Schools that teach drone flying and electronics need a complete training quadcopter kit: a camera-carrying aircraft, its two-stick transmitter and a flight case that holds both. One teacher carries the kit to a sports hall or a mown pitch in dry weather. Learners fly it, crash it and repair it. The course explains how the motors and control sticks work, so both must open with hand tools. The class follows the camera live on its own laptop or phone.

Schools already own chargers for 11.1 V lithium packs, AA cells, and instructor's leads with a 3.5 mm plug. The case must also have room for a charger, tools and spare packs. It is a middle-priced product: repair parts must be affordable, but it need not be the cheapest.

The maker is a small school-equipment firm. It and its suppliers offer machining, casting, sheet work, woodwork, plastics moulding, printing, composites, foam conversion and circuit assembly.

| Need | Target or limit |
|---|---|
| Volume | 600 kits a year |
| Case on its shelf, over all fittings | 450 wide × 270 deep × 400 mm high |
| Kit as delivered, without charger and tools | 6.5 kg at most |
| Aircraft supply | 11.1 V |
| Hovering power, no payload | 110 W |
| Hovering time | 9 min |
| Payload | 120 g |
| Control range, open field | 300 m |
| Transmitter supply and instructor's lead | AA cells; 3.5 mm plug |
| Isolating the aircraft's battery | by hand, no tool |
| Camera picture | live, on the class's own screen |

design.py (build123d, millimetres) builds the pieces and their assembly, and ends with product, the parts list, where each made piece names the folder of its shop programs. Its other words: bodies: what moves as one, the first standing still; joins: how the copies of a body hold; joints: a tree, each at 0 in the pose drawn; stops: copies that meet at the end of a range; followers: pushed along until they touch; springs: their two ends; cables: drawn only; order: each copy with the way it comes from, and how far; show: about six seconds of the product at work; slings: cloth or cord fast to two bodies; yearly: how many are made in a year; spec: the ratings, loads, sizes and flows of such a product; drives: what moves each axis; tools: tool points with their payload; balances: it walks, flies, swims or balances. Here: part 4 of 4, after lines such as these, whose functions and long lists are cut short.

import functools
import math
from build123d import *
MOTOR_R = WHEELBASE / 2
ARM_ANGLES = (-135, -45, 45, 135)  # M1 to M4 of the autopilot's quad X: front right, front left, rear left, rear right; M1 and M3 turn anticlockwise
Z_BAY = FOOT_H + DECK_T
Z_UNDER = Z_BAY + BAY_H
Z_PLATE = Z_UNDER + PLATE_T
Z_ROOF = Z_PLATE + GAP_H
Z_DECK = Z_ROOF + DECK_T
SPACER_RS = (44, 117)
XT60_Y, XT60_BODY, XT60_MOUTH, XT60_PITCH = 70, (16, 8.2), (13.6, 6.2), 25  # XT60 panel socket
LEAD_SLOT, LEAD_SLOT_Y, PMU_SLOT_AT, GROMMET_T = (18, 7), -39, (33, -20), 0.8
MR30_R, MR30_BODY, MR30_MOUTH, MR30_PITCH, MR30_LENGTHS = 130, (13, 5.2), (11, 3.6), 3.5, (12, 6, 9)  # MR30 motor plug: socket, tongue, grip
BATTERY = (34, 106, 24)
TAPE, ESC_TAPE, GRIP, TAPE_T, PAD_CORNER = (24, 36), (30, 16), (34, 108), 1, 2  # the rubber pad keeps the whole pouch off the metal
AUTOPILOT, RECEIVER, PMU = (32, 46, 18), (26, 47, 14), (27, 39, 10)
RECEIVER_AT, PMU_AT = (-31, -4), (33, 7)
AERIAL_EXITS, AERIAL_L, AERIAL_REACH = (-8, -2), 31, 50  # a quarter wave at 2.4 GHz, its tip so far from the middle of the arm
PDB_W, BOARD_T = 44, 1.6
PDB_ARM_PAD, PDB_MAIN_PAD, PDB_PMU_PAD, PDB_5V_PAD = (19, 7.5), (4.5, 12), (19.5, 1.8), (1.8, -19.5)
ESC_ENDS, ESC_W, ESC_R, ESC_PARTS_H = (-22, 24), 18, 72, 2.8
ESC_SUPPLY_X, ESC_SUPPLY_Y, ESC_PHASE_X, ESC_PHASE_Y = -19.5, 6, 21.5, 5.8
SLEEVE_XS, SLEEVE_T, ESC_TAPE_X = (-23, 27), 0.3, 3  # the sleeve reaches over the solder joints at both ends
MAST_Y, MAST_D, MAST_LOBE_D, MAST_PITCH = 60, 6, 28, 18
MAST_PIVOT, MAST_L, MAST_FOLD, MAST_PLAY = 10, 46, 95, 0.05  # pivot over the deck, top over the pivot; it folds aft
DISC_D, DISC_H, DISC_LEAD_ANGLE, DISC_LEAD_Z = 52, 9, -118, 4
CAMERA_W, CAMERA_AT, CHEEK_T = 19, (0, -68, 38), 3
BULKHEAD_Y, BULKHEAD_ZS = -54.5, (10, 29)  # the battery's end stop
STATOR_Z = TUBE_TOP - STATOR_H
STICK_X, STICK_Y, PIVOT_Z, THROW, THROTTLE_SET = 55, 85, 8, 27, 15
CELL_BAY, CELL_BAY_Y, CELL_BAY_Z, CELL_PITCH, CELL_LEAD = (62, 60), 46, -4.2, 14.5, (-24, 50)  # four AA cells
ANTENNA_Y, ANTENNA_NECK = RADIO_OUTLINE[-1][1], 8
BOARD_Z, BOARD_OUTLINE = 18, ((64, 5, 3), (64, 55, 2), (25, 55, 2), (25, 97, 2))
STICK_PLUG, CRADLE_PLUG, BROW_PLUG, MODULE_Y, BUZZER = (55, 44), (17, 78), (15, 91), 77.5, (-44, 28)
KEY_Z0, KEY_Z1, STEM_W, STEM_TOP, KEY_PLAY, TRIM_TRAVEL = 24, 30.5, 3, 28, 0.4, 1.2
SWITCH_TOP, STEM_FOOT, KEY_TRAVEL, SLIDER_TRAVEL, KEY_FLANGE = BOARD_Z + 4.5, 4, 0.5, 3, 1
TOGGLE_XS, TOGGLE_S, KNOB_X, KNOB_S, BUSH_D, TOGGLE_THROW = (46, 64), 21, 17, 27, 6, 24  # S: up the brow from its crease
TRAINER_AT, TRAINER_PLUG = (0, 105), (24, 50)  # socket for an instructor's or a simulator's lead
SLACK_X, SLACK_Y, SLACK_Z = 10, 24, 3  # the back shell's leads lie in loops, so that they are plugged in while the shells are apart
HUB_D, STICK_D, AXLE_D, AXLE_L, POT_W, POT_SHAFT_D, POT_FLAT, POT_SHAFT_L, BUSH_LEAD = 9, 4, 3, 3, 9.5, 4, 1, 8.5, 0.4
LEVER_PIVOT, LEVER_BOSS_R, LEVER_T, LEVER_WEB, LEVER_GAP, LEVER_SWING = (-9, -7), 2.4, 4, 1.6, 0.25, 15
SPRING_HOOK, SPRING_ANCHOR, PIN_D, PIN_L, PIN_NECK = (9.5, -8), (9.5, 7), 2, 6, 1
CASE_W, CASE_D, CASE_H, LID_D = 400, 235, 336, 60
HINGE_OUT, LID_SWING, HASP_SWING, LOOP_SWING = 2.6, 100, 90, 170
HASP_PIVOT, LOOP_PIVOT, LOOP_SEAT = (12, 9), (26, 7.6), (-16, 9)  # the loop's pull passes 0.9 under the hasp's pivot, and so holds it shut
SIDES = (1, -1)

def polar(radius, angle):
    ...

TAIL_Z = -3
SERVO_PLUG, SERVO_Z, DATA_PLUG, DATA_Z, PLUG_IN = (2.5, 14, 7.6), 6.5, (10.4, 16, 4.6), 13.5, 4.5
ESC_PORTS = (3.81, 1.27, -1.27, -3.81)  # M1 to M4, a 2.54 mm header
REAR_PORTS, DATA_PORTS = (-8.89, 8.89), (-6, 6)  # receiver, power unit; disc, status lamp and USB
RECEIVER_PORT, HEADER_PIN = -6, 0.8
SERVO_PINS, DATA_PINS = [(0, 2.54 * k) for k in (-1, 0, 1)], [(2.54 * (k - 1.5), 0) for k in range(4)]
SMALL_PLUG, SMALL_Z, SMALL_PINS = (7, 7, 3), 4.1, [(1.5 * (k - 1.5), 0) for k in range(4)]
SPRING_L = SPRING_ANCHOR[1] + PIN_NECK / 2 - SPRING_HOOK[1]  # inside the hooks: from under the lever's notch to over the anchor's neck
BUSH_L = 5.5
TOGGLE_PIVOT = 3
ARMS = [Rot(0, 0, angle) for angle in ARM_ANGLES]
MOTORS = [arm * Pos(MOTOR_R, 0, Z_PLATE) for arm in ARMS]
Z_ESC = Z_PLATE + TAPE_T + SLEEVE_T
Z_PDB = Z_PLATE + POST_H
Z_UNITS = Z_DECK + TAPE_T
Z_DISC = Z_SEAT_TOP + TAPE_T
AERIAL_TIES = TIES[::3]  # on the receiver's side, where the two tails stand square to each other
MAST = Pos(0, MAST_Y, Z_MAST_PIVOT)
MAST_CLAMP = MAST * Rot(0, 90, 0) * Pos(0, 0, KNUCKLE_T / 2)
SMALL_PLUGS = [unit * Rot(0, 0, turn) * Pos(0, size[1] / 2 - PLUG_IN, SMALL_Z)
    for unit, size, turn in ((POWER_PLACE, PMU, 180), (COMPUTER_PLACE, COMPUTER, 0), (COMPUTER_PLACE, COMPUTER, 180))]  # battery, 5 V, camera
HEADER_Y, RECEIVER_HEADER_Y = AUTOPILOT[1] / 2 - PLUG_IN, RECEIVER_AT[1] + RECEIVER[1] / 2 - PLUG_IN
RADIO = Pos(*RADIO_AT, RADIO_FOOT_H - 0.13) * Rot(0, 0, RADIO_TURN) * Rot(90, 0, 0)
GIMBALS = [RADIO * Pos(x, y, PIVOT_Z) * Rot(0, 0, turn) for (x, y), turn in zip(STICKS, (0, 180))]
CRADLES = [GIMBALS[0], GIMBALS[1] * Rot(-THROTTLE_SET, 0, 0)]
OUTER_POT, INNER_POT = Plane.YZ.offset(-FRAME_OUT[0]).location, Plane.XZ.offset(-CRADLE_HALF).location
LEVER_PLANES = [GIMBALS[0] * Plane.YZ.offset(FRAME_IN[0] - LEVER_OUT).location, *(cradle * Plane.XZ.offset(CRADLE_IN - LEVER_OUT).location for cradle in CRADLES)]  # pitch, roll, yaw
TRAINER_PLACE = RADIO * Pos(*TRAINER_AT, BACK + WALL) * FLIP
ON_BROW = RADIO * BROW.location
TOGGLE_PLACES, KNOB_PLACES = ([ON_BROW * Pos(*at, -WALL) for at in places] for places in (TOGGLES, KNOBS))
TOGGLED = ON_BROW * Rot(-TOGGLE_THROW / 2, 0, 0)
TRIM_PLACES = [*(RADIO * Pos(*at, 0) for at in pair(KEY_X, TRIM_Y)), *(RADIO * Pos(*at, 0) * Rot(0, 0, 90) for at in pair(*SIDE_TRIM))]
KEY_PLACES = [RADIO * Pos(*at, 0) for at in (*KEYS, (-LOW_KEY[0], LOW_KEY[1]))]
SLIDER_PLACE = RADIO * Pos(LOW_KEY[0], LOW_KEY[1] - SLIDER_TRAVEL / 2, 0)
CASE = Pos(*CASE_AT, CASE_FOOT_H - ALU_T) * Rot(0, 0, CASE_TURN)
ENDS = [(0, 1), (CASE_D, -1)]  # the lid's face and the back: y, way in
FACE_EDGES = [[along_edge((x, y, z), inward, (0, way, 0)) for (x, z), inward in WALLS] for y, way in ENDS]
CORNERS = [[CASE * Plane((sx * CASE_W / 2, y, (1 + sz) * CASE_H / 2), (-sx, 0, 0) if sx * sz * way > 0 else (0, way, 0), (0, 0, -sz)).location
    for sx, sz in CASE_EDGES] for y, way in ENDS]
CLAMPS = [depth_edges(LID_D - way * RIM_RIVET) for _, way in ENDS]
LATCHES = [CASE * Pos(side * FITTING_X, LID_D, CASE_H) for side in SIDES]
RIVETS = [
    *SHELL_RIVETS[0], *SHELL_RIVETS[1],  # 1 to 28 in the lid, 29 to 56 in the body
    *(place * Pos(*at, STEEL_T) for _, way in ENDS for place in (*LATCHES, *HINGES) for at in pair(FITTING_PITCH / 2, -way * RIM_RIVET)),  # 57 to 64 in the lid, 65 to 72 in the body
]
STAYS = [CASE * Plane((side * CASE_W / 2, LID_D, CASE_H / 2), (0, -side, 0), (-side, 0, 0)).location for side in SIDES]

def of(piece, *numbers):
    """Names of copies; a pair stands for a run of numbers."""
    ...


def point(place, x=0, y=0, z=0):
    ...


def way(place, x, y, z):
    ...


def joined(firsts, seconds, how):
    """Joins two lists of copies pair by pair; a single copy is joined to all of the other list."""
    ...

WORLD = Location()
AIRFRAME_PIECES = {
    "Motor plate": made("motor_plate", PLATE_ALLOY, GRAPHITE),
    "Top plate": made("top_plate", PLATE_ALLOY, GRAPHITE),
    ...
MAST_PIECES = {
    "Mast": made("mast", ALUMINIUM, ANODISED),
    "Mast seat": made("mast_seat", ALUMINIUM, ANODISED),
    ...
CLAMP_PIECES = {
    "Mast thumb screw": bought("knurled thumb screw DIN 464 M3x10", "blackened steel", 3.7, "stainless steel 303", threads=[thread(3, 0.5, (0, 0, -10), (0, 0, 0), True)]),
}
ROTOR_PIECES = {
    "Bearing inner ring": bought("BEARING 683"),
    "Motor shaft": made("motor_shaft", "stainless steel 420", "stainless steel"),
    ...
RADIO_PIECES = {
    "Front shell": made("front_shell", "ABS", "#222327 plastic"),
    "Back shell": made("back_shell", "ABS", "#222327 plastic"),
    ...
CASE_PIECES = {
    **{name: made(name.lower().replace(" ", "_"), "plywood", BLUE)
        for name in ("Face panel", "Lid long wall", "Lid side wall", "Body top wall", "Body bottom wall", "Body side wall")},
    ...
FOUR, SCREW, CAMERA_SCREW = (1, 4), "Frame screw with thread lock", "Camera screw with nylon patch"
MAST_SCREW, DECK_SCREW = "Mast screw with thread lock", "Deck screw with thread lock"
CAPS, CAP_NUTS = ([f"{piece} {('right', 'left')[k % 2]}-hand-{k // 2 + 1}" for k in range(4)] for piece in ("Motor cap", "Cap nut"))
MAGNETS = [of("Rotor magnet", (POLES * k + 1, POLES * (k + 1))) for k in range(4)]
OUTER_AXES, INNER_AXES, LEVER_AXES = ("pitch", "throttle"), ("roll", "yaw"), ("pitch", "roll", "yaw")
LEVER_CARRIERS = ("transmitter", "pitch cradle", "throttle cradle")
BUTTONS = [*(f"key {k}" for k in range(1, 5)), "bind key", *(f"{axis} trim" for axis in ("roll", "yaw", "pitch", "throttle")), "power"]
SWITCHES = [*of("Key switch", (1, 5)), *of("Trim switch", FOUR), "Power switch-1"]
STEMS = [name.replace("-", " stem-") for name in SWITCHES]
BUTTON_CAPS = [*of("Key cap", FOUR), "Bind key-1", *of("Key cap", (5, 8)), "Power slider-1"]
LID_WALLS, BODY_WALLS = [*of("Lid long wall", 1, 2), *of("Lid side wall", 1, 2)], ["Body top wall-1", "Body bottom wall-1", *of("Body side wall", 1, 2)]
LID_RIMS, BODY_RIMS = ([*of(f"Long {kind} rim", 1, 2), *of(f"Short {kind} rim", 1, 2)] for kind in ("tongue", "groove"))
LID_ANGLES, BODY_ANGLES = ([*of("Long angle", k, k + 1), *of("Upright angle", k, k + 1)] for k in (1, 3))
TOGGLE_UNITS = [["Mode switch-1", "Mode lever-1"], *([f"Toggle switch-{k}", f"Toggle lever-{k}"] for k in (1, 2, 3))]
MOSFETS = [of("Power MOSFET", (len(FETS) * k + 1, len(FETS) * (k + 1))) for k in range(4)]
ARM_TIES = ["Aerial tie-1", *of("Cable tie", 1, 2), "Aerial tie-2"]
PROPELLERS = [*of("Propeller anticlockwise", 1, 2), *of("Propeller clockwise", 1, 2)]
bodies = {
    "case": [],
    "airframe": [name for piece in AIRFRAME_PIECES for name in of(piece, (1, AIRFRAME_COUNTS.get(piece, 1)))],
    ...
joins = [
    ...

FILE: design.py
    *joined([*LID_WALLS, *BODY_WALLS], [*LID_RIMS, *BODY_RIMS], "glue"),
    *joined([*LID_WALLS[:2], *BODY_WALLS[:2]], [*of("Lid angle", FOUR), *of("Body angle", FOUR)], "glue"),
    *joined(["Body bottom wall-1"], of("Case foot", FOUR), "glue"),
    *joined(["Face panel-2", "Foam sheet-1", "Transmitter tray-1", "Foam divider-1", "Face panel-1"],
        ["Foam sheet-1", "Transmitter tray-1", "Transmitter tray-2", "Aircraft tray-1", "Foam sheet-2"], "glue"),
    ["Foam sheet-1", "Transmitter bed-1", "glue"],
    ["Aircraft tray-1", "Body bottom wall-1", "rests"],
    *joined(["Aircraft tray-1"], PROPELLERS, "press"),  # the foam grips their roots, and a hand pulls them out
]


# ---------------------------------------------------------------- joints
def hinge(name, on, moves, place, axis, span=None, **more):
    return {"name": name, "type": "hinge", "on": on, "moves": moves, "at": point(place), "axis": way(place, *axis),
        **({"range": list(span)} if span else {}), **more}


def slide(name, on, moves, place, axis, span, **more):
    return {**hinge(name, on, moves, place, axis, span, **more), "type": "slide"}


STROKES = [*((place, (0, 0, -1), (0, KEY_TRAVEL)) for place in KEY_PLACES), *((place, (1, 0, 0), (-TRIM_TRAVEL, TRIM_TRAVEL)) for place in TRIM_PLACES),
    (SLIDER_PLACE, (0, 1, 0), (0, SLIDER_TRAVEL))]
CLAMP_TURN = 180
AWAY = 420
joints = [
    slide("lift off", "case", "airframe", WORLD, (0, 0, 1), (0, AWAY), loose=True),  # nothing guides it: it flies freely
    slide("pick up", "case", "transmitter", RADIO, (0, 1, 0), (0, AWAY), loose=True),  # taken up by hand, any way
    *(hinge(f"rotor {k}", "airframe", f"rotor {k}", motor * Pos(0, 0, STATOR_Z), (0, 0, 1 if k % 2 else -1)) for k, motor in enumerate(MOTORS, 1)),
    {**hinge("mast clamp", "airframe", "mast clamp", MAST_CLAMP, (0, 0, 1), (0, CLAMP_TURN)), "type": "screw", "pitch": 0.5},
    # Folded, the aircraft is 90 high, and the case has 94.6 of room; a mast that tried to fold in flight would tighten its screw.
    hinge("mast", "airframe", "mast", MAST, (-1, 0, 0), (0, MAST_FOLD), after={"mast clamp": CLAMP_TURN}, holds_by=["Mast foot-1", "Mast-1"]),
    hinge("pitch", "transmitter", "pitch cradle", GIMBALS[0], (-1, 0, 0), (-THROW, THROW)),
    hinge("throttle", "transmitter", "throttle cradle", GIMBALS[1], (1, 0, 0), (THROTTLE_SET - THROW, THROTTLE_SET + THROW),
        holds_by=["Friction leaf-1", "Gimbal cradle-2"]),
    *(hinge(axis, f"{outer} cradle", f"{axis} stick", cradle, (0, side, 0), (-THROW, THROW))
        for axis, outer, cradle, side in zip(INNER_AXES, OUTER_AXES, CRADLES, SIDES)),
    *(hinge(f"{axis} lever", carrier, f"{axis} lever", plane * Pos(*LEVER_PIVOT, 0), (0, 0, 1), (-LEVER_SWING, 1))
        for axis, carrier, plane in zip(LEVER_AXES, LEVER_CARRIERS, LEVER_PLANES)),
    *(hinge(f"toggle {k}", "transmitter", f"toggle {k}", place * Pos(0, 0, TOGGLE_PIVOT), (1, 0, 0), (0, TOGGLE_THROW),
        holds_by=TOGGLE_UNITS[k - 1]) for k, place in enumerate(TOGGLE_PLACES, 1)),
    *(hinge(f"knob {k}", "transmitter", f"knob {k}", place, (0, 0, 1), (-150, 150), holds_by=[f"Knob potentiometer-{k}", f"Knob potentiometer shaft-{k}"])
        for k, place in enumerate(KNOB_PLACES, 1)),
    # Only the power switch keeps its setting; keys and trims spring back inside their switches
    *(slide(button, "transmitter", button, place * Pos(0, 0, SWITCH_TOP), axis, span, holds_by=[switch, stem])
        for button, (place, axis, span), switch, stem in zip(BUTTONS, STROKES, SWITCHES, STEMS)),
    *(hinge(f"hasp {k}", "case", f"hasp {k}", place * Pos(0, *HASP_PIVOT), (1, 0, 0), (0, HASP_SWING), holds_by=[f"Latch base-{k}", f"Latch hasp-{k}"])
        for k, place in enumerate(LATCHES, 1)),
    *(hinge(f"loop {k}", f"hasp {k}", f"loop {k}", place * Pos(0, *LOOP_PIVOT), (-1, 0, 0), (0, LOOP_SWING)) for k, place in enumerate(LATCHES, 1)),
    hinge("lid", "case", "lid", CASE * Pos(0, LID_D, -HINGE_OUT), (1, 0, 0), (0, LID_SWING),
        after={f"{part} {k}": swing for part, swing in (("hasp", HASP_SWING), ("loop", LOOP_SWING)) for k in (1, 2)},
        holds_by="hand", lifted=True),  # the case is laid on its back to be opened, and the lid then leans in its stays
]


# ---------------------------------------------------------------- cables
def cable(d, colour, *stations):
    """Stations are (body, place, point, direction)."""
    return {"d": d, "finish": f"{colour} rubber", "through": [[body, point(place, *at), way(place, *heading)] for body, place, at, heading in stations]}


def on(body, place, *stations):
    return [(body, place, at, heading) for at, heading in stations]


def aboard(*stations, place=WORLD):
    return on("airframe", place, *stations)


def in_radio(*stations):
    return on("transmitter", RADIO, *stations)


X, Y, Z, MINUS_X, MINUS_Y, MINUS_Z = (1, 0, 0), (0, 1, 0), (0, 0, 1), (-1, 0, 0), (0, -1, 0), (0, 0, -1)
Z_PDB_TOP, Z_ESC_TOP, Z_BOARD_BACK = Z_PDB + BOARD_T, Z_ESC + BOARD_T, BOARD_Z - BOARD_T
ESC_IN, ESC_OUT = ESC_R + ESC_SUPPLY_X, ESC_R + ESC_PHASE_X
PLUG_END, DATA_END, Z_SERVO, Z_DATA = HEADER_Y + SERVO_PLUG[1], HEADER_Y + DATA_PLUG[1], Z_UNITS + SERVO_Z, Z_UNITS + DATA_Z
PMU_REAR, Z_PMU_LEAD, SMALL_END = PMU_AT[1] + PMU[1] / 2, Z_UNITS + 5, SMALL_PLUG[1]


def arm_cables(arm):
    """Two supply wires to the speed controller, three phases to the socket, and three from the plug to the winding."""
    along, across = sum(PDB_ARM_PAD) / math.sqrt(2), (PDB_ARM_PAD[0] - PDB_ARM_PAD[1]) / math.sqrt(2)
    supply = [cable(2.3, colour, *aboard(((along, side * across, Z_PDB_TOP + 1.15), X), ((SPACER_RS[0], side * ESC_SUPPLY_Y, Z_PDB_TOP + 1), X),
        ((ESC_IN, side * ESC_SUPPLY_Y, Z_ESC_TOP + 1.15), X), place=arm))
              for side, colour in zip(SIDES, ("red", "black"))]
    z, plug_end = Z_PLATE + MR30_BODY[1] / 2, MR30_R + MR30_LENGTHS[0] + MR30_LENGTHS[2]
    phases = [cable(1.6, "black", *aboard(((ESC_OUT, k * ESC_PHASE_Y, Z_ESC_TOP + 0.8), X), ((ESC_R + SLEEVE_XS[1], k * ESC_PHASE_Y, Z_ESC_TOP + 0.8), X),
        ((SPACER_RS[1], past, Z_PLATE + 3), X),
        ((MR30_R, k * MR30_PITCH, z), X), place=arm)) for k, past in ((-1, -5), (0, 4.6), (1, 6.6))]
    leads = [cable(1.6, "black", *aboard(((plug_end, k * MR30_PITCH, z), X), ((MOTOR_R - 20, k * 1.7, Z_PLATE + 3.6), X), ((MOTOR_R - 12, k * 1.7, Z_PLATE + 3.6), X),
        ((MOTOR_R - 8.5, k * 1.7, Z_PLATE + 4.8), (1, 0, 0.7)), place=arm)) for k in (-1, 0, 1)]
    return [*supply, *phases, *leads]


def signal_cable(k):
    """From a speed controller, past the inner spacer and up through the top plate to the port of its number."""
    side, aft = (math.copysign(1, c) for c in polar(1, ARM_ANGLES[k]))
    port, z = ESC_PORTS[k], Z_ROOF - (6.5, 4.5, 3, 3)[k]
    start = aboard(((ESC_IN, 0, Z_ESC_TOP + 0.6), (-1, side * aft, 0)), ((ESC_R + SLEEVE_XS[0], 3.4 * side * aft, Z_ESC_TOP + 1.8), (-1, 0.3 * side * aft, 0.2)),
        ((SPACER_RS[0], 4.2 * side * aft, Z_ROOF - 4.5), (-1, 0, 0.3)), place=ARMS[k])
    if aft > 0:
        under = aboard(((side * 9, 18, z + 1), MINUS_Y), ((side * 9, -18, z + 1), MINUS_Y), ((port, LEAD_SLOT_Y + 7, z), MINUS_Y))
    else:
        under = aboard(((side * 18, LEAD_SLOT_Y + 8, z + 1), (-side, -1, 0)), ((port + side * 5, LEAD_SLOT_Y - 0.5, z), (-side, 0, 0)))
    return cable(1.2, "white", *start, *under, *aboard(((port, LEAD_SLOT_Y, Z_DECK - 0.5), Z), ((port, -PLUG_END, Z_SERVO), Y)))


def aerial_lead(k):
    """Out of the receiver's front, over the edges of both plates, and under an arm to its cable tie."""
    x, front, z = RECEIVER_AT[0] + AERIAL_EXITS[k], RECEIVER_AT[1] - RECEIVER[1] / 2, Z_UNITS + SMALL_Z
    down = aboard(((x, front + 2, z), MINUS_Y), ((x, front - 1, z), MINUS_Y), ((-48, front - 7 - 3 * k, z - 1), MINUS_X), ((-60 - 2 * k, -26, Z_DECK), (-0.3, 1, -1)))
    along = aboard(((-58, -26, Z_UNDER - 1), (0.5, -0.5, -1))) if k == 0 else aboard(((-52, 0, Z_PLATE + 2), (0, 1, -0.4)), ((-53, 28, Z_UNDER - 3), (0, 1, -0.2)))
    side, z = SIDES[k], TAIL_Z - 1
    tail = on("airframe", AERIAL_TIES[k], ((-16, -5 * side, z), (1, side, 0)), ((-5, 1, z), X), ((0, -6, z), MINUS_Y), ((0, AERIAL_L - AERIAL_REACH, z), MINUS_Y))
    return cable(1.1, "grey", *down, *along, *tail)


def disc_cable():
    """From the disc's rim, down the mast, and in a loop that lets it fold to the autopilot."""
    at_mast, outward = Pos(0, MAST_Y, 0), (*polar(1, DISC_LEAD_ANGLE), 0)
    rim = [((*polar(DISC_D / 2 + out, DISC_LEAD_ANGLE), Z_DISC + DISC_LEAD_Z), outward) for out in (-3, 2)]
    on_mast = on("mast", at_mast, *rim, ((*polar(DISC_D / 2 + 3, DISC_LEAD_ANGLE), Z_DISC - 5), (-outward[0], -outward[1], -0.5)),
        ((-7, -11, Z_DISC - 9), (0.3, 1, -0.4)), ((-3, -3, Z_DISC - 21), MINUS_Z), ((-3, -3, Z_DECK + 30), MINUS_Z))
    return cable(2, "black", *on_mast, *aboard(((-12, -2, Z_DECK + 14), (-0.6, 0, -1)), ((-15, -11, Z_DECK + 8), MINUS_Y), ((-10, -19, Z_DATA - 1), (0.7, -1, 0.4)),
        ((DATA_PORTS[0], DATA_END - MAST_Y, Z_DATA), MINUS_Y), place=at_mast))


def stick_cables(k):
    """From both potentiometers of a gimbal to the back of the board."""
    side, lug = SIDES[k], (0, -POT_W / 2 - 2, -3)
    outer = cable(1.2, "orange", ("transmitter", GIMBALS[k] * OUTER_POT, lug, MINUS_Y),
        *in_radio(((side * 24, STICK_Y, -5), (-side, 0, 0)), ((side * CRADLE_PLUG[0], STICK_Y - 2, 3), Z),
            ((side * CRADLE_PLUG[0], CRADLE_PLUG[1], Z_BOARD_BACK), Z)))
    inner = cable(1.2, "yellow", (f"{OUTER_AXES[k]} cradle", CRADLES[k] * INNER_POT, lug, MINUS_Y),
                  *in_radio(((side * (STICK_X + 3), (STICK_Y + 3, STICK_Y - 27)[k], -14), MINUS_Y), ((side * STICK_PLUG[0], STICK_PLUG[1], 0), Z),
                      ((side * STICK_PLUG[0], STICK_PLUG[1], Z_BOARD_BACK), Z)))
    return [outer, inner]


def brow_cable(place, lug, side, shift):
    x = side * (BROW_PLUG[0] + shift)
    return cable(1.2, "red", ("transmitter", place, lug, MINUS_Z),
        *in_radio(((side * (BROW_PLUG[0] + shift + 4), 106, -4), (-side * 0.6, -1, 0)), ((x, BROW_PLUG[1], 6), Z), ((x, BROW_PLUG[1], Z_BOARD_BACK), Z)))


def slack_loop(plug, side=0):
    """Down between cell bay and board, and back up to a plug; the two wires of a pair lie one over the other."""
    (x, y), z = plug, SLACK_Z - side
    return in_radio(((math.copysign(SLACK_X, x), SLACK_Y, z), MINUS_Y), ((x, SLACK_Y, z), Y), ((x, y - 8, z), Y), ((x + side, y, Z_BOARD_BACK), Z))


# Rails of the aircraft. The XT60 plug is the only isolator; a stick gesture or loss of signal stops the motors, and there is no stop button.
#   11.1 V, 10 A in a hover, 28 A at full throttle, 58 A peak: battery, XT60, 12 AWG pair, distribution board.
#     From there a 20 A fuse and an 18 AWG pair to each speed controller (15 A), and a 3 A fuse and a pair to the power unit (0.4 A);
#     the board's clamp diode and storage capacitor lie behind a 5 A fuse.
#     The battery has no protection of its own; the power unit reports its voltage, and the autopilot lands before it is flat.
#   Rotors 1 to 4: three phases each, through an MR30 plug, from their speed controller, which commutates by back-EMF (no encoder, no brake);
#     its pulse lead goes to one of the autopilot's ports M1 to M4.
#   5 V, 3 A: power unit to the autopilot (servo plug), which feeds the receiver (PPM lead) and the GPS and compass disc (data plug);
#     the other data plug joins the autopilot to the status lamp and the USB socket in the power unit. The receiver has two coaxial leads to its aerials.
#   5 V, 0.45 A: 1 A fuse and regulator on the distribution board to the vision computer, which feeds and reads the camera, records on its card,
#     and sends the video by Wi-Fi to the class's own laptop or phone. It has no lead to the autopilot.
# Rails of the transmitter.
#   6 V, 0.12 A: four AA cells, 0.5 A resettable fuse, power switch, 3.3 V regulator on the board;
#     looms to four stick potentiometers, four toggle switches (one of three positions), two knobs and the trainer socket; coaxial lead to the antenna.
cables = [
    *(c for arm in ARMS for c in arm_cables(arm)),
    *(signal_cable(k) for k in range(4)),
    *(c for side, colour in zip(SIDES, ("red", "black")) for c in (
        cable(3.4, colour, *aboard(((side * 3.6, BATTERY[1] / 2, Z_BAY + 8), Y), ((side * 3.6, XT60_Y, Z_PLATE - 19), Z))),
        cable(3.4, colour, *aboard(((side * 3.6, XT60_Y - 2, Z_PLATE + 7), MINUS_Y), ((side * PDB_MAIN_PAD[0], PDB_MAIN_PAD[1], Z_PDB_TOP + 1.7), MINUS_Y))),
        cable(1.4, colour, *aboard(((PDB_PMU_PAD[0], side * PDB_PMU_PAD[1], Z_PDB_TOP + 0.7), X), ((PMU_SLOT_AT[0] + side, -13, Z_ROOF - 4.5), MINUS_Y),
            ((PMU_SLOT_AT[0] + side, PMU_SLOT_AT[1] - 1, Z_DECK - 0.5), (0, -0.4, 1)), ((PMU_AT[0] + side, PMU_SLOT_AT[1] - 1, Z_UNITS + SMALL_Z), (0, 1, 0.6))),
            *aboard(((-side, SMALL_END, 0), MINUS_Y), place=SMALL_PLUGS[0])),
        cable(1.2, colour, *aboard(((side * PDB_5V_PAD[0], PDB_5V_PAD[1], Z_PDB), MINUS_Z), ((side * PDB_5V_PAD[0], PDB_5V_PAD[1] + 5, Z_UNDER - 1.5), MINUS_Z)),
            *aboard(((-side * PDB_5V_PAD[0], SMALL_END, 0), MINUS_Y), place=SMALL_PLUGS[1])))),
    # The camera's lead hangs in a loop, which lets it tilt.
    cable(1.2, "black", *aboard(((-6, CAMERA_AT[1] + 7, CAMERA_AT[2] + 5), Y), ((0, BULKHEAD_Y - 2, Z_PLATE + 1), X), ((6, BULKHEAD_Y - 3, CAMERA_AT[2] + 2), MINUS_Z)),
        *aboard(((0, SMALL_END, 0), MINUS_Y), place=SMALL_PLUGS[2])),
    *(aerial_lead(k) for k in (0, 1)),
    cable(1.4, "black", *aboard(((PMU_AT[0] + 1, PMU_REAR - 1, Z_PMU_LEAD), Y), ((21, 41, Z_SERVO), MINUS_X), ((REAR_PORTS[1], PLUG_END, Z_SERVO), MINUS_Y))),
    cable(2, "black", *aboard(((PMU_AT[0] - 1, PMU_REAR - 1, Z_PMU_LEAD), Y), ((18, 44, Z_DATA - 1), MINUS_X), ((DATA_PORTS[1], DATA_END, Z_DATA), MINUS_Y))),
    *(cable(1.2, colour, *aboard(((RECEIVER_AT[0] + RECEIVER_PORT, RECEIVER_HEADER_Y + SERVO_PLUG[1], Z_SERVO + z), Y), ((-22, 41, Z_SERVO + z / 2), X),
        ((REAR_PORTS[0], PLUG_END, Z_SERVO + z), MINUS_Y)))
      for colour, (_, z) in zip(("black", "red", "orange"), SERVO_PINS)),
    disc_cable(),
    *stick_cables(0), *stick_cables(1),
    *(brow_cable(place, (0, 0, -12), SIDES[k % 2], 1 + 1.5 * (k // 2)) for k, place in enumerate(TOGGLE_PLACES)),
    *(brow_cable(place, (0, -2.6, -9), side, -2) for side, place in zip(SIDES, KNOB_PLACES)),
    *(cable(1.2, colour, *in_radio(((CELL_LEAD[0] + side, CELL_LEAD[1], CELL_BAY_Z), Z), ((CELL_LEAD[0] + 8, CELL_LEAD[1] - 2, SLACK_Z - side), (1, -0.6, 0))),
        *slack_loop(CELL_LEAD, side)) for side, colour in zip(SIDES, ("red", "black"))),
    cable(1.2, "blue", ("transmitter", TRAINER_PLACE, (0, 0, -14), MINUS_Z), *in_radio(((5, TRAINER_AT[1] - 12, 1), (0.3, -1, 0))), *slack_loop(TRAINER_PLUG)),
    cable(1.2, "grey", *in_radio(((0, MODULE_Y + 7, Z_BOARD_BACK - 2.3), MINUS_Z), ((0, MODULE_Y + 18, 6), Y), ((0, ANTENNA_Y - 4.4, 0), Y))),
]


# ---------------------------------------------------------------- order of assembly
def put(names, place=WORLD, towards=Z, travel=60):
    """Copies that come to their place from this side."""
    return {"put": [names] if isinstance(names, str) else names, "from": way(place, *towards), "travel": travel}


def put_by(names, *moves):
    """Copies that leave their place by several moves (place, direction, length)."""
    return {"put": names, "path": [[round(length * c, 3) for c in way(place, *towards)] for place, towards, length in moves]}


def one_by_one(names, *where):
    return [put(name, *where) for name in names]


def group(name, first, *steps):
    return {"group": name, "steps": [{"put": [first]}, *steps]}


def motor_steps(k):
    """The shaft goes through the upper bearing while a tube in the empty lower seat backs that bearing's inner ring. The lower bearing follows,
    under a flat punch that bears on both its rings, with the base's flange and the cap's stud on the anvil; so no force passes through the balls."""
    motor = MOTORS[k - 1]
    lower, upper = ([f"Bearing outer ring-{n}", f"Bearing inner ring-{n}"] for n in (2 * k - 1, 2 * k))
    return [
        group(f"bell {k}", CAPS[k - 1], put(f"Motor shaft-{k}", motor, MINUS_Z), put(f"Rotor ring-{k}", motor, MINUS_Z), put(MAGNETS[k - 1], motor, MINUS_Z)),
        group(f"motor {k}", f"Motor base-{k}", put(upper, motor), put([f"Stator core-{k}", f"Stator winding-{k}"]), put(f"@bell {k}"),
            put(lower, motor, MINUS_Z), put(f"Thrust washer-{k}", motor, MINUS_Z), put(f"Shaft clip-{k}", motor, MINUS_X), put(CAP_NUTS[k - 1])),
        group(f"speed controller {k}", f"Speed controller-{k}", put(MOSFETS[k - 1]), put(f"Shrink sleeve-{k}", motor, MINUS_X), put(f"Thermal pad-{k}"),
            put(f"Heat sink-{k}"), put(f"Speed controller pad-{k}", motor, MINUS_Z)),
    ]


def lever_steps(k):
    """The lever goes in by the open back; its pin and the spring's anchor are pressed in from outside."""
    plane = LEVER_PLANES[k - 1]
    return [put(f"Centring lever-{k}", plane, MINUS_Y), put([f"Lever pin-{k}", f"Spring anchor-{k}"], plane, Z, 20)]


def gimbal_steps(k):
    cradle, gimbal = CRADLES[k - 1], GIMBALS[k - 1]
    return [
        group(f"cradle {k}", f"Gimbal cradle-{k}", put(f"Stick hub-{k}", cradle, MINUS_Z),
            put([f"Stick potentiometer-{k + 2}", f"Stick potentiometer shaft-{k + 2}"], cradle, Y), put(f"Gimbal axle-{k + 2}", cradle, MINUS_Y),
              *lever_steps(k + 1), put(f"Centring spring-{k + 1}", cradle, MINUS_Z), put(f"Stick-{k}", cradle)),
        group(f"gimbal {k}", f"Gimbal frame-{k}", *([*lever_steps(1), put("Centring spring-1", gimbal, MINUS_X, 8)] if k == 1 else []), put(f"@cradle {k}", gimbal),
              put([f"Stick potentiometer-{k}", f"Stick potentiometer shaft-{k}"], gimbal, MINUS_X), put(f"Gimbal axle-{k}", gimbal, X),
              *([] if k == 1 else one_by_one(["Friction leaf-1", "Small tapping screw-15"], gimbal, MINUS_Z))),
    ]


def shell_steps(k, walls, rims, angles, depth_angle):
    """One half of the case on its face panel: k is 0 for the lid and 1 for the body."""
    opening, first = (0, ENDS[k][1], 0), 4 * k + 1
    return [
        *one_by_one(walls, CASE, opening, 200), *one_by_one(rims, CASE, opening),
        *(put(name, place, (-1, -1, 0)) for names, places in ((angles, FACE_EDGES[k]), (of(depth_angle, FOUR), CLAMPS[k]),
            (of("Edge strap", (first, first + 3)), FACE_EDGES[k]), (of("Rim clamp", (first, first + 3)), CLAMPS[k]))
          for name, place in zip(names, places)),
        *(put(name, place, (-1, -1, -1)) for name, place in zip(of("Case corner", (first, first + 3)), CORNERS[k])),
        *rivet_steps(28 * k + 1, 28 * k + 28),
    ]


def rivet_steps(first, last):
    """Rivets that point the same way are set in one step."""
    ways = {}
    for n in range(first, last + 1):
        ways.setdefault(tuple(round(c, 3) + 0.0 for c in way(RIVETS[n - 1], *Z)), []).append(n)
    return [put(of("Rivet", *numbers), RIVETS[numbers[0] - 1], Z, 20) for numbers in ways.values()]


# A speed controller's leads are soldered before its sleeve and heat sink go on, and the distribution board's before the top deck, through whose slots
# their plugs pass; the looms are plugged in before the back shell. None of these is a step here
order = [
    {"put": ["Face panel-2"]}, *shell_steps(1, BODY_WALLS, BODY_RIMS, BODY_ANGLES, "Body angle"), put(["Carrying handle-1", *of("Handle cap", 1, 2)]),
    put(of("Backing washer", FOUR), CASE, MINUS_Z, 20), put(of("Handle rivet", FOUR), CASE, Z, 20), put(of("Case foot", FOUR), CASE, MINUS_Z),
    group("lid", "Face panel-1", *shell_steps(0, LID_WALLS, LID_RIMS, LID_ANGLES, "Lid angle"), put(of("Latch keeper", 1, 2)), *rivet_steps(57, 60),
        put("Foam sheet-2", CASE, Y, 80)),
    group("upper tray", "Foam divider-1", put("Aircraft tray-1", CASE, MINUS_Y), *(put(PROPELLERS[k::2], CASE, MINUS_Y) for k in (1, 0))),
    # Hinges, latches and stays are riveted to the empty body, where an anvil reaches the rivets' tails
    *(step for k in (1, 2) for step in (put([f"Hinge body leaf-{k}", f"Hinge lid leaf-{k}"], CASE, MINUS_Z),
        put([f"Latch {part}-{k}" for part in ("base", "hasp", "loop")], CASE, Z, 40))),
    *rivet_steps(65, 72),
    *(step for k, stay in enumerate(STAYS, 1) for step in (put(f"Lid stay-{k}", stay, Z, 20), put(f"Stay rivet-{k + 2}", stay, MINUS_Z, 20))),
    *one_by_one(["Foam sheet-1", "Transmitter tray-1", "Transmitter bed-1", "Transmitter tray-2", "@upper tray", "@lid"], CASE, MINUS_Y, 200),
    # The lid lies open while its hinge leaves and stays are riveted; opening and shutting it are no steps here
    *rivet_steps(61, 64), *(put(f"Stay rivet-{k}", stay, MINUS_Z, 20) for k, stay in enumerate(STAYS, 1)),

    *(step for k in (1, 2, 3, 4) for step in motor_steps(k)),
    group("camera", "Camera holder-1", put("Vision camera-1", WORLD, MINUS_Y), put(of(CAMERA_SCREW, 1), WORLD, X), put(of(CAMERA_SCREW, 2), WORLD, MINUS_X)),
    group("vision computer", "Mounting pad-4", put(["Vision computer case-1", "Vision computer board-1"], WORLD, MINUS_Z), put("Small plug-3", WORLD, MINUS_Y)),
    group("mast", "Mast-1", put("Mast seat-1"), put("Seat pin-1", WORLD, X)),
    group("landing frame", "Landing plate-1", put(of("Landing foot", FOUR), WORLD, MINUS_Z), put("Battery pad-1")),
    group("top deck", "Top plate-1", put(of("Grommet", 1, 2))),

    group("aircraft", "Motor plate-1", *one_by_one([f"@motor {k}" for k in (1, 2, 3, 4)]), put(of(SCREW, (1, 16)), WORLD, MINUS_Z),
          put(of("Arm spacer", (1, 10))), put(of(SCREW, (17, 24), 29, 30), WORLD, MINUS_Z), put(of("Battery spacer", FOUR), WORLD, MINUS_Z), put(of(SCREW, (25, 28))),
          put(of("Board post", FOUR)), put("Distribution board-1"), put("@camera"), put(of("Stack screw", (1, 6)), WORLD, MINUS_Z), put(of("Lock nut", (1, 6))),
          put("@vision computer", WORLD, MINUS_Z), put_by(["Small plug-2"], (WORLD, Y, PLUG_IN + 1), (WORLD, MINUS_Z, 60)),
          put("Battery socket-1"), put(of(SCREW, 31, 32), WORLD, MINUS_Z), *one_by_one([f"@speed controller {k}" for k in (1, 2, 3, 4)]),
          {"put": ARM_TIES, "in_place": "tied"}, put(of("Motor socket", FOUR)),
          *(put_by([f"Motor plug-{k}"], (arm, X, MR30_LENGTHS[1] + 1), (WORLD, Z, 60)) for k, arm in enumerate(ARMS, 1)),
          put("@landing frame", WORLD, MINUS_Z), put(of(DECK_SCREW, (9, 12)), WORLD, MINUS_Z), put("@top deck"), put(of(DECK_SCREW, (1, 8))),
          put("Mast foot-1"), put(of(MAST_SCREW, 1, 2)), put(of("Mounting pad", (1, 3))),
          put(["Autopilot case-1", "Autopilot lid-1", "Autopilot board-1"]), put(["Receiver case-1", "Receiver board-1"]),
          put(of("Receiver aerial", 1, 2), WORLD, MINUS_Z, 20), put(["Power unit case-1", "Power unit board-1", "Power unit lamp-1"]),
          *one_by_one([*of("Servo plug", FOUR), "Small plug-1"], WORLD, MINUS_Y),
          *(put_by([name], (WORLD, Y, PLUG_IN + 1), (WORLD, Z, 60)) for name in (*of("Servo plug", (5, 7)), *of("Data plug", 1, 2))),
          put("@mast"), *one_by_one(["Mast washer-1", "Mast thumb screw-1"], WORLD, X, 30), put("Disc pad-1"), put(["GPS case-1", "GPS board-1"]),
          put("Battery-1", WORLD, Y, 150), {"put": ["Battery strap-1"], "in_place": "threaded"}, put("Battery plug-1", WORLD, MINUS_Z)),

    *gimbal_steps(1), *gimbal_steps(2),
    group("board", "Transmitter board-1", put("Radio module-1", RADIO, MINUS_Z), put("Display-1", RADIO), *(put(list(unit), RADIO) for unit in zip(SWITCHES, STEMS)),
        put(BUTTON_CAPS, RADIO)),
    group("back", "Back shell-1", put(of("Door insert", 1, 2), RADIO, MINUS_Z), put("Transmitter handle-1", RADIO, MINUS_Z), put(of("Shell screw", 5, 6), RADIO),
        put("Cell holder-1", RADIO, MINUS_Z), put("Trainer socket-1", RADIO), put("Panel nut-7", RADIO, MINUS_Z)),
    group("transmitter", "Front shell-1", *one_by_one(["Display bezel-1", "Display window-1", "Strap lug-1"], RADIO), put("Lug screw-1", RADIO),
        put("Lug nut-1", RADIO, MINUS_Z), put(["Knob fascia-1", *of("Switch fascia", 1, 2)], ON_BROW),
          *(put_by(unit, (ON_BROW, MINUS_Z, BUSH_L), (TOGGLED, MINUS_Z, 60)) for unit in TOGGLE_UNITS),
          *(put([f"Knob potentiometer-{k}", f"Knob potentiometer shaft-{k}"], ON_BROW, MINUS_Z) for k in (1, 2)),
          put_by(of("Panel nut", FOUR), (ON_BROW, Z, 3), (TOGGLED, Z, 30)), put(of("Panel nut", 5, 6), ON_BROW), put(of("Knob", 1, 2), ON_BROW),
          put("@board", RADIO, MINUS_Z), put("@gimbal 1", RADIO, MINUS_Z, 80),
          put_by(["@gimbal 2"], (RADIO, MINUS_Z, 12), (CRADLES[1], MINUS_Z, 60)), put(of("Small tapping screw", (1, 14)), RADIO, MINUS_Z),
          *(put(f"Stick tip-{k}", cradle) for k, cradle in enumerate(CRADLES, 1)),
          put("Antenna-1", RADIO, MINUS_Z), put("@back", RADIO, MINUS_Z), put(of("Shell screw", FOUR), RADIO, MINUS_Z),
          *one_by_one([*of("Cell", FOUR), "Cell door-1"], RADIO, MINUS_Z),
          put(of("Door screw", 1, 2), RADIO, MINUS_Z), put(of("Transmitter foot", FOUR), RADIO, MINUS_Y)),
    put("@aircraft", WORLD, Z, 350), put("@transmitter", WORLD, Z, 350),
]


def spun(turns):
    return {f"rotor {k}": 360 * turns for k in (1, 2, 3, 4)}


product = {
    "name": "Training quadcopter kit with transmitter and flight case",
    "yearly": 600,
    "pieces": {**AIRFRAME_PIECES, **MAST_PIECES, **CLAMP_PIECES, **ROTOR_PIECES, **RADIO_PIECES, **CASE_PIECES},
    "bodies": bodies,
    "joins": joins,
    "joints": joints,
    "slings": [[stay, "case", "lid"] for stay in of("Lid stay", 1, 2)],
    "stops": [{"joint": "mast", "at": at, "between": ["Mast-1", "Mast foot-1"]} for at in (0, MAST_FOLD)],
    "followers": [*({"joint": f"{axis} lever", "between": [f"Centring lever-{k}", cam], "toward": 1}
        for k, (axis, cam) in enumerate(zip(LEVER_AXES, ("Gimbal cradle-1", "Stick hub-1", "Stick hub-2")), 1)),
        *({"joint": f"loop {k}", "between": [f"Latch loop-{k}", f"Latch keeper-{k}"], "toward": -1} for k in (1, 2))],
    "springs": [{"copy": f"Centring spring-{k}", "from": [f"{axis} lever", point(plane, *SPRING_HOOK)],
        "to": [carrier, point(plane, SPRING_HOOK[0], SPRING_HOOK[1] + SPRING_L)]}
                for k, (axis, carrier, plane) in enumerate(zip(LEVER_AXES, LEVER_CARRIERS, LEVER_PLANES), 1)],
    # 920 rpm/V gives 0.0104 N m/A: 0.11 N m at 11 A, and 0.15 N m for seconds at the speed controller's 15 A.
    # At 11.1 V an 8 x 4.5 propeller turns 8,500 rpm, asks 0.07 N m and 7 A, and lifts 4.8 N; the four lift twice the aircraft's weight.
    # The rotors turn 100 times a second in a hover and 142 at most; the arms' lowest sideways and twisting modes lie at about 160 Hz.
    "drives": [{"joint": f"rotor {k}", "by": [f"Stator core-{k}", f"Rotor ring-{k}"], "rated": 0.11, "peak": 0.15, "speed": 8500 * 6} for k in (1, 2, 3, 4)],
    "tools": [{"on": "Landing plate-1", "at": [0, 0, Z_BAY + TAPE_T + BATTERY[2]], "payload_kg": 0.12}],  # a heavier battery, or a flat test weight on the battery, under its strap
    "balances": True,
    "cables": cables,
    "order": order,
    "show": [
        {"move": {"power": SLIDER_TRAVEL, "toggle 1": TOGGLE_THROW}, "seconds": 0.4},
        {"move": {"throttle": THROTTLE_SET - THROW, "yaw": THROW, "pitch": -THROW, "roll": -THROW}, "seconds": 0.6},
        {"move": {"throttle": 0, "yaw": 0, "pitch": 0, "roll": 0, **spun(2)}, "seconds": 0.8},
        {"move": {"throttle": THROTTLE_SET + THROW, "lift off": 150, **spun(7)}, "seconds": 1.5, "steady": True},
        {"move": {"throttle": THROTTLE_SET, "pitch": THROW, "roll": THROW, "yaw": -THROW, "knob 1": 120, **spun(12)}, "seconds": 1.5, "steady": True},
        {"move": {"pitch": 0, "roll": 0, "yaw": 0, "lift off": 0, "throttle": 0, **spun(17)}, "seconds": 1.5, "steady": True},
    ],
    "spec": {"grams": 5690, "volts": 11.1, "watts": 110, "run_hours": 0.15},  # power and time of a hover
}
